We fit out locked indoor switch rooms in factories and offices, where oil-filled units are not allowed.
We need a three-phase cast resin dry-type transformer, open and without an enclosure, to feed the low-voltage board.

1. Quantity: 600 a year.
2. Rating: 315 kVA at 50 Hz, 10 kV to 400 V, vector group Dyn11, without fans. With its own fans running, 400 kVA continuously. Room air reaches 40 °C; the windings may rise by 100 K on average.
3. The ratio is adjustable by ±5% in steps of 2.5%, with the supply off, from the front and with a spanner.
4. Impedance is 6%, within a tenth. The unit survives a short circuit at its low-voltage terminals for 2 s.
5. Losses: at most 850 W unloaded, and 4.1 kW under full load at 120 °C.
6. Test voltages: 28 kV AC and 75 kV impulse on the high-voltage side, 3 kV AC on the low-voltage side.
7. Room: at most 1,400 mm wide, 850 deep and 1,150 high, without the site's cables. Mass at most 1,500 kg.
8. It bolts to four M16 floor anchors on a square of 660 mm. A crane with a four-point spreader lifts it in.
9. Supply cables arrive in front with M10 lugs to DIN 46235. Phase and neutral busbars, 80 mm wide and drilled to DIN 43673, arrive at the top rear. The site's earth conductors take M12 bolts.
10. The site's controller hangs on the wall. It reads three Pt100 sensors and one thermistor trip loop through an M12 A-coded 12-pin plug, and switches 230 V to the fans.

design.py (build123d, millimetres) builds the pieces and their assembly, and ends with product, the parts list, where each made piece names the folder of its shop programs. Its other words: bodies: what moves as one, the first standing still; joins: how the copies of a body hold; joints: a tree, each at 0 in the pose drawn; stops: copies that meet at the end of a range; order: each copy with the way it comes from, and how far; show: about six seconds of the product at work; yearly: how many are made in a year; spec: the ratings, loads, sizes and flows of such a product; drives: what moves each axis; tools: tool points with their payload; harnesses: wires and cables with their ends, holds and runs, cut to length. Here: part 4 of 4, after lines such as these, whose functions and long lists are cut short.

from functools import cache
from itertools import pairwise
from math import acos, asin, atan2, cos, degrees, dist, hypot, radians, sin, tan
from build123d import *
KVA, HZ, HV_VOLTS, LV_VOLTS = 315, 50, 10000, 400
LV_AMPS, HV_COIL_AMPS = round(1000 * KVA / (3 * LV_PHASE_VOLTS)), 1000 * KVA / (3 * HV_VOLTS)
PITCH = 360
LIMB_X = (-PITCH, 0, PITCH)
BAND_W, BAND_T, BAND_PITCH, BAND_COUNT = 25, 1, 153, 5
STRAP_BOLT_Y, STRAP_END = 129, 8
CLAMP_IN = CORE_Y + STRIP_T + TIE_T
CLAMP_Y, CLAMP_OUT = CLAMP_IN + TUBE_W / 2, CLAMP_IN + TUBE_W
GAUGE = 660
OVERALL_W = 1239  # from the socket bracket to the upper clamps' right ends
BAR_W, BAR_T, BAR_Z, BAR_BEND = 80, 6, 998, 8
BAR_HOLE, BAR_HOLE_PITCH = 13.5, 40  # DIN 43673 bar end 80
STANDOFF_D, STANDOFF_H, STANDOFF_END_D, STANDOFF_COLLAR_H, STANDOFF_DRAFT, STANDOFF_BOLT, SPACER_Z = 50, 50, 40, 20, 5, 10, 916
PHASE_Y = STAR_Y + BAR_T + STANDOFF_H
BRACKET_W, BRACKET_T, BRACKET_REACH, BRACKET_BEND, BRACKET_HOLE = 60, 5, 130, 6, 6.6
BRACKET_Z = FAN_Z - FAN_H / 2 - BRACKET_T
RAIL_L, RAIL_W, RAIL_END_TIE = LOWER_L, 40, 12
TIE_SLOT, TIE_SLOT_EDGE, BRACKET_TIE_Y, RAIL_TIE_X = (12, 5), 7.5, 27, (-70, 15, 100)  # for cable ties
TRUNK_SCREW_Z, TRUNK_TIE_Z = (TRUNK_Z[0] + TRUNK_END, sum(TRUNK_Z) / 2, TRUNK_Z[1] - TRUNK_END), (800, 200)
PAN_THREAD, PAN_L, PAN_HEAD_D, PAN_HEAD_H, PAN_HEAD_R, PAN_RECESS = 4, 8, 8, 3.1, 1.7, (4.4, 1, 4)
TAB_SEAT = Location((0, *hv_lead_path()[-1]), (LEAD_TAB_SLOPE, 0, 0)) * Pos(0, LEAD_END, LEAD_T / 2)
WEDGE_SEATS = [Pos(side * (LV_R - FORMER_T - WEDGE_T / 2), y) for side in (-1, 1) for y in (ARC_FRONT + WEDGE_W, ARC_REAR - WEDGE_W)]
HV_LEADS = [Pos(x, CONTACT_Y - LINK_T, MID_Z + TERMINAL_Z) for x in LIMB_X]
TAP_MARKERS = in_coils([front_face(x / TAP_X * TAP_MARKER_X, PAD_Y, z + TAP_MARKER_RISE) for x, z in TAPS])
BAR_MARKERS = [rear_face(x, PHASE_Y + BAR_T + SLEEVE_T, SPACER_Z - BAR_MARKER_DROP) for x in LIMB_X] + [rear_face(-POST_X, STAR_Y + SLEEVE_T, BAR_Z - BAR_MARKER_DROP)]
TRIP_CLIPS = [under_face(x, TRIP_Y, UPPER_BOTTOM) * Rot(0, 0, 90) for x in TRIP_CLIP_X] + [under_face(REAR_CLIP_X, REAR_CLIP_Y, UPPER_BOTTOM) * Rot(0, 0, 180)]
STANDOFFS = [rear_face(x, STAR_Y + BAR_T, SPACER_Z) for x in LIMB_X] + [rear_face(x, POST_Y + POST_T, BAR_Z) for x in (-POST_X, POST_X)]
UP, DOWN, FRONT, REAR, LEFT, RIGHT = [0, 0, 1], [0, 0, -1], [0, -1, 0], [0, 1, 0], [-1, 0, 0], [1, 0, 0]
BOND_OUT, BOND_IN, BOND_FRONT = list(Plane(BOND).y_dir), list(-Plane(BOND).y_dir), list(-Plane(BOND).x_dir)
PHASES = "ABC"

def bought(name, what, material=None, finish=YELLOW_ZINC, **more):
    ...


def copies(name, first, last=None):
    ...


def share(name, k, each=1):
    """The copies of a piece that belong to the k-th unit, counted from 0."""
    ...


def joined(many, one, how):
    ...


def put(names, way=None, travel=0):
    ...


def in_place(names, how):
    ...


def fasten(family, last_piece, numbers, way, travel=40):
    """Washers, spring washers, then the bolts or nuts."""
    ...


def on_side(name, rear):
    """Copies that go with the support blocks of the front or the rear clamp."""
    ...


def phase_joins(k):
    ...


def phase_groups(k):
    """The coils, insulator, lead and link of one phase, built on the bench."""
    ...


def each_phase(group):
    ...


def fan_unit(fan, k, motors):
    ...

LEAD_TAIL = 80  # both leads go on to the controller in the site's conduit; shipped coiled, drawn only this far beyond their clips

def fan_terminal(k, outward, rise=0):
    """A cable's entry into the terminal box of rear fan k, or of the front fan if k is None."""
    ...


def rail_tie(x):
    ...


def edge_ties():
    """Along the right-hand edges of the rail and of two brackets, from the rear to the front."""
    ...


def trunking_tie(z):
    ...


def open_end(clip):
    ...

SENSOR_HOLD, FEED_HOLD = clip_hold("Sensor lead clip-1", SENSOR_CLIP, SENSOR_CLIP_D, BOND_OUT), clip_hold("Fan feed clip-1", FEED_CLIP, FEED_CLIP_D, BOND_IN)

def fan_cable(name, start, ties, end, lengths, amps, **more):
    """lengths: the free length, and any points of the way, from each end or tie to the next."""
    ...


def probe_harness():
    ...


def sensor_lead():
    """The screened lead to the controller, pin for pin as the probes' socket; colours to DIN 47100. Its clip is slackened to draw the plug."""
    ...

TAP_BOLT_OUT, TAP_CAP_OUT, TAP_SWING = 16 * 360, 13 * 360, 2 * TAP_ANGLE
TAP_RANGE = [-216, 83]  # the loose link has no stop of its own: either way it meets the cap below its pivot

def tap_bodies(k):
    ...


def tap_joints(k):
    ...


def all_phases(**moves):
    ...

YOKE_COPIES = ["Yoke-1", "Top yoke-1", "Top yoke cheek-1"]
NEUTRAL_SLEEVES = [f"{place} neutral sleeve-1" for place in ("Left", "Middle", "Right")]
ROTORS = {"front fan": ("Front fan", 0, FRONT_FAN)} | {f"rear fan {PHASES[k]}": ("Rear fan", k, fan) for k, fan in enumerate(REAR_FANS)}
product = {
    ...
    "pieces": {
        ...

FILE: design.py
        **bought("Pan screw", f"ISO7045 M{PAN_THREAD}x{PAN_L}"),
    },
    "bodies": {"frame": [], **{f"{name} rotor": [f"{fan} impeller-{k + 1}"] for name, (fan, k, _) in ROTORS.items()}, **tap_bodies(0), **tap_bodies(1), **tap_bodies(2)},
    "joins": [
        # Frame: MAG fillet welds; tie pins are welded in their bevels, at the outer wall only
        *[[f"{piece}-{k}", f"Base channel-{k}", "weld"] for piece in ("Earth boss", "Yoke bearer") for k in (1, 2)],
        *[[f"Foot plate-{k}", f"Clamp leg-{k}", "weld"] for k in range(1, 5)],
        *joined(copies("Clamp leg", 1, 2) + copies("Fan bracket", 1, 2), "Lower front clamp-1", "weld"),
        *joined(copies("Clamp leg", 3, 4) + copies("Fan bracket", 3, 6), "Lower rear clamp-1", "weld"),
        *joined(copies("Fan bracket", 3, 6), "Fan rail-1", "weld"),
        *joined(copies("Lifting lug", 1, 2), "Upper front clamp-1", "weld"),
        *joined(copies("Lifting lug", 3, 4) + copies("Neutral post", 1, 2), "Upper rear clamp-1", "weld"),
        *[join for k, beam in enumerate(("Lower front", "Lower rear", "Upper rear")) for join in joined(share("Tie pin", k, 3), f"{beam} clamp-1", "weld")],
        *joined(copies("Tapped tie pin", 1, 3), "Upper front clamp-1", "weld"),
        *joined(on_side("Block dowel", False), "Lower front clamp-1", "press"),
        *joined(on_side("Block dowel", True), "Lower rear clamp-1", "press"),
        *[[f"Yoke pad-{k}", f"Yoke bearer-{k}", "glue"] for k in (1, 2)],
        *[[f"Clamp liner-{k}", yoke, "glue"] for k, yoke in enumerate(["Yoke-1", *YOKE_COPIES], 1)],  # varnish only tacks them; the clamps hold them
        *[join for k in range(3) for join in phase_joins(k)],
        *[[f"LV insulator-{k + 1}", bush, "overmould"] for k in range(len(STANDOFFS)) for bush in share("Standoff insert", k, 2)],
        *joined(NEUTRAL_SLEEVES, "Neutral bar-1", "press"),  # shrunk on
        ["Bar marker-4", NEUTRAL_SLEEVES[0], "glue"],
        ["Pad label-1", "HV casting-1", "glue"],
        ["Pad label-2", "HV casting-3", "glue"],
        *joined(["Triangle label-1", "Probe label-1"], "HV casting-2", "glue"),
        ["Front fan label-1", "Front fan guard-1", "glue"],
    ],
    "joints": [
        *[{"name": name, "type": "hinge", "on": "frame", "moves": f"{name} rotor", "at": list(place.position), "axis": LEFT if fan == "Front fan" else RIGHT}
          for name, (fan, k, place) in ROTORS.items()],
        *[joint for k in range(3) for joint in tap_joints(k)],
    ],
    "stops": [{"joint": f"tap link {phase}", "at": end, "between": [f"Tap link-{k + 1}", f"Tap cap-{4 * k + 2}"]} for k, phase in enumerate(PHASES) for end in TAP_RANGE],
    "drives": [{"joint": name, "by": [f"{fan} motor-{k + 1}", f"{fan} impeller-{k + 1}"], "rated": torque, "peak": 1.5 * torque, "speed": 8400, "brake": False}
               for (name, (fan, k, _)), torque in zip(ROTORS.items(), (0.24, 0.08, 0.08, 0.08))],
    # Supplies: 10 kV 18.2 A to the three HV tabs; 400 V 455 A from the phase bars and the neutral pad.
    # The temperature controller stands apart, fed with 230 V from the switchboard. Its fused relay feeds the four fans (230 V 0.75 A) in a chain by the fan feed;
    # the three Pt100 probes and the series loop of the three trip thermistors reach its inputs by the probe harness and the sensor lead.
    # Earth: core strap, upper clamps and their bolts, bonding bar, lower clamps, feet, earth bosses.
    "harnesses": [
        probe_harness(),
        sensor_lead(),
        fan_cable("Fan feed", open_end(FEED_HOLD), [FEED_HOLD, *(trunking_tie(z) for z in TRUNK_TIE_Z)], fan_terminal(0, -1),
                  [[LEAD_TAIL], [147], [TRUNK_TIE_Z[0] - TRUNK_TIE_Z[1]], [146]], 0.75, after="Pan screw-18"),
        *[fan_cable(f"Fan link {PHASES[k]}{PHASES[k + 1]}", fan_terminal(k, 1, -10), [rail_tie(x + dx) for dx in RAIL_TIE_X], fan_terminal(k + 1, 1, 10), [[140], [86], [86], [145]], 0.6) for k, x in enumerate(LIMB_X[:2])],
        fan_cable("Front fan link", fan_terminal(2, 1, -10), [*(rail_tie(PITCH + dx) for dx in RAIL_TIE_X), *edge_ties()], fan_terminal(None, -1),
                  [[140], [86], [86], [120, [RAIL_L / 2 - 10, CLAMP_OUT + BRACKET_REACH + RAIL_W + 5, BRACKET_Z + 8]], [117], [344], [130]], 0.35),
    ],
    "order": [
        put(copies("Base channel", 1, 2)),
        put("Earth boss-1", LEFT, 30),
        put("Earth boss-2", RIGHT, 30),
        put(copies("Yoke bearer", 1, 2), UP, 60),
        put(copies("Yoke pad", 1, 2), UP, 60),
        put("Yoke-1", UP, 200),
        put(copies("Outer limb", 1, 2) + ["Centre limb-1"], UP, 200),
        put([f"Limb strip-{k}" for k in (1, 3, 5)], FRONT, 60),
        put([f"Limb strip-{k}" for k in (2, 4, 6)], REAR, 60),
        put("Clamp liner-1", FRONT, 60),
        put("Clamp liner-2", REAR, 60),
        {"group": "lower front clamp", "steps": [
            put("Lower front clamp-1"),
            put(copies("Tie pin", 1, 3), FRONT, 60),
            put(copies("Clamp leg", 1, 2), DOWN, 60),
            put(copies("Foot plate", 1, 2), DOWN, 60),
            put(copies("Fan bracket", 1, 2), DOWN, 60),
            put(on_side("Block dowel", False), UP, 30),
            put([f"Tie plate-{k}" for k in (1, 3, 5)], REAR, 60)]},  # hooked on their pins in sight, so that the clamp locates them
        {"group": "lower rear clamp", "steps": [
            put("Lower rear clamp-1"),
            put(copies("Tie pin", 4, 6), REAR, 60),
            put(copies("Clamp leg", 3, 4), DOWN, 60),
            put(copies("Foot plate", 3, 4), DOWN, 60),
            put(copies("Fan bracket", 3, 6), REAR, 60),
            put("Fan rail-1", REAR, 60),
            put(on_side("Block dowel", True), UP, 30),
            put([f"Tie plate-{k}" for k in (2, 4, 6)], FRONT, 60)]},
        put("@lower front clamp", FRONT, 260),
        put("@lower rear clamp", REAR, 260),
        put(copies("Yoke bolt", 1, 4), FRONT, 350),
        *fasten("Yoke", "nut", range(1, 5), REAR),
        in_place(copies("Limb band", 1, 3 * BAND_COUNT), "wound"),  # a jig bar holds the tie plates' upper eyes at the pins' pitch until the bands have cured
        put(copies("Base washer", 1, 8), UP, 30),
        put(copies("Foot bolt", 1, 8), UP, 50),
        *[put(names, DOWN, 24) for names in (copies("Base washer", 9, 16), copies("Base spring washer", 1, 8), copies("Foot nut", 1, 8))],
        *[put(f"{piece}-{first + k}", way, 40) for k, way in enumerate((LEFT, RIGHT)) for piece, first in (("Base washer", 17), ("Base spring washer", 9), ("Earth bolt", 1))],
        put(copies("Support block", 1, 12), UP, 40),
        put(copies("Block cushion", 1, 12), UP, 40),
        *[{"group": f"standoff {k + 1}", "steps": [put(share("Standoff insert", k, 2)), in_place(f"LV insulator-{k + 1}", "poured")]} for k in range(len(STANDOFFS))],
        *[group for k in range(3) for group in phase_groups(k)],
        put(each_phase("HV coil"), UP, 780),
        put(copies("Barrier", 1, 3), UP, 780),
        put(each_phase("LV coil"), UP, 780),
        put(copies("Limb wedge", 1, 3 * len(WEDGE_SEATS)), UP, 780),
        put(copies("Temperature probe", 1, 3) + copies("Trip thermistor", 1, 3), UP, 100),
        put(copies("Block cushion", 13, 24), UP, 40),
        put(copies("Support block", 13, 24), UP, 40),
        put(copies("Pressure disc", 1, 12), UP, 40),
        put("Top yoke cheek-1", UP, 200),  # laid in sheet by sheet
        put("Clamp liner-4", UP, 160),
        put("Core earth strap-1", UP, 120),  # against the open face of the stack
        put("Top yoke-1", UP, 200),  # laid in sheet by sheet
        put("Clamp liner-3", UP, 160),

        {"group": "upper front clamp", "steps": [
            put("Upper front clamp-1"),
            put(copies("Tapped tie pin", 1, 3), FRONT, 60),
            put(copies("Lifting lug", 1, 2), UP, 40),
            put(on_side("Pressure locknut", False), DOWN, 30),
            put(on_side("Pressure screw", False), DOWN, 50)]},
        {"group": "upper rear clamp", "steps": [
            put("Upper rear clamp-1"),
            put(copies("Tie pin", 7, 9), REAR, 60),
            put(copies("Lifting lug", 3, 4) + copies("Neutral post", 1, 2), UP, 40),
            put(on_side("Pressure locknut", True), DOWN, 30),
            put(on_side("Pressure screw", True), DOWN, 50)]},
        put("@upper front clamp", FRONT, 200),
        {"put": ["@upper rear clamp"], "path": [[0, STRAP_BOLT_Y + STRAP_END - CLAMP_IN + 2, 0], [0, 0, 200]]},  # down in front of the star bars, then forward under the strap's tail
        put(copies("Yoke bolt", 5, 8), FRONT, 350),
        *fasten("Yoke", "nut", range(5, 9), REAR),
        put("Wiring duct-1", UP, 160),
        *fasten("Pan", "screw", range(1, 5), REAR),
        *fasten("Strap", "bolt", [1], UP),
        put("Bonding bar-1", BOND_OUT, 120),
        put(copies("Nut plate", 1, 2), LEFT, 60),
        *fasten("Bond", "bolt", (1, 2), DOWN, 32),
        put("Trunking-1", BOND_OUT, 60),
        *fasten("Pan", "screw", range(5, 8), BOND_OUT),
        put("Socket bracket-1", BOND_OUT, 60),
        *fasten("Bracket", "bolt", (1, 2), BOND_OUT),
        put(["Sensor socket-1", "Socket insert-1", "Socket contacts-1"], BOND_IN, 20),
        put("Socket nut-1", BOND_OUT, 30),
        put("Probe clip-1", REAR, 30),
        *fasten("Pan", "screw", [8], REAR),
        put(copies("Trip clip", 1, len(TRIP_CLIPS)), DOWN, 15),
        *fasten("Pan", "screw", range(9, 17), DOWN, 15),
        put(["@standoff 4", "@standoff 5"], REAR, 60),
        *fasten("Post", "bolt", (1, 2), FRONT),
        {"group": "neutral", "steps": [put("Neutral bar-1"), in_place(NEUTRAL_SLEEVES, "threaded")]},
        put("@neutral", UP, 120),
        *fasten("Standoff", "bolt", (7, 8), REAR),
        put(copies("Star washer", 1, 12), REAR, 20),
        put(copies("Star bolt", 1, 12), REAR, 35),
        *[put(names, FRONT, 22) for names in (copies("Star washer", 13, 24), copies("Star spring washer", 1, 12), copies("Star nut", 1, 12))],
        put(copies("Tap marker", 1, len(TAP_MARKERS)), FRONT, 40),
        put(copies("Insulator stud", 1, 3), FRONT, 40),
        put(each_phase("insulator"), FRONT, 40),
        put(["@link B", "@link C"], FRONT, 60),
        put("@link A", FRONT, 60),
        put(each_phase("lead"), FRONT, 60),
        *fasten("HV", "bolt", range(1, 10), FRONT, 30),
        put(copies("Tap cap", 1, 12) + copies("Tap link", 1, 3), FRONT, 30),
        *fasten("Tap", "bolt", range(1, 7), FRONT, 30),
        put(fan_unit("Front fan", 0, motors=2), FRONT, 200),
        *[put(fan_unit("Rear fan", k, motors=1) + share("Rear fan bearing", k), REAR, 200) for k in range(3)],
        *fasten("Fan", "bolt", range(1, 17), DOWN, 20),
        put(["Sensor lead clip-1", "Fan feed clip-1"], BOND_FRONT, 30),
        *fasten("Pan", "screw", (17, 18), BOND_FRONT),
        put("Wiring duct lid-1", RIGHT, 760),
        put("Trunking lid-1", BOND_OUT, 40),
        put(copies("Pad label", 1, 2) + ["Triangle label-1"], FRONT, 10),
        put(copies("Lead marker", 1, 3), FRONT, 30),
        put(copies("Rear label", 1, 3) + ["Probe label-1"], REAR, 30),
        put(copies("Bar marker", 1, len(BAR_MARKERS)), REAR, 30),
        put(["Front fan label-1"] + copies("Rear fan label", 1, 3), UP, 10),
    ],
    "show": [
        {"move": all_phases(bolt=TAP_BOLT_OUT, cap=TAP_CAP_OUT), "seconds": 1},
        {"move": all_phases(link=TAP_SWING), "seconds": 1},
        {"move": all_phases(link=0), "seconds": 0.7},
        {"move": all_phases(bolt=0, cap=0), "seconds": 0.8},
        {"move": {name: 1440 for name in ROTORS}, "seconds": 3, "steady": True},
    ],
    "spec": {
        "volts": HV_VOLTS, "amps": LV_AMPS, "hz": HZ, "ka": 7.6, "bil_kv": 75, "watts_lost": 4600, "cooling": "AN/AF", "ip": 0,  # IP00: the room is the guard
        "grams": 1300000,
        "size": [OVERALL_W, None, BAR_Z + BAR_W / 2],
        "swap": {"pull": UP, "grip": "Lifting lug-1", "release": "terminal and anchor bolts", "live": False, "tools": True},
        "loads": [
            *[{"on": lug, "newtons": 3200, "way": UP} for lug in ("Lifting lug-1", "Lifting lug-3")],  # a quarter of the weight on each lug, as under a spreader; slings pull aslant
            {"on": "Phase bar-2", "newtons": 200, "way": REAR, "at": [0, PHASE_Y, SPACER_Z]},  # a short circuit of 19 kA peak
        ],
        "mates": [
            *[[f"Phase bar-{k}", "bar end 80"] for k in (1, 2, 3)],
            *[[f"HV lead-{k + 1}", "lug M10", list((lead * TAB_SEAT).position), list(Plane(TAB_SEAT).z_dir)] for k, lead in enumerate(HV_LEADS)],
            ["Neutral bar-1", f"holes {BAR_HOLE_PITCH}"],
            *[[f"Earth boss-{k}", "M12"] for k in (1, 2)],
            *[[f"Base channel-{k}", f"holes {GAUGE}"] for k in (1, 2)],
        ],
    },
}
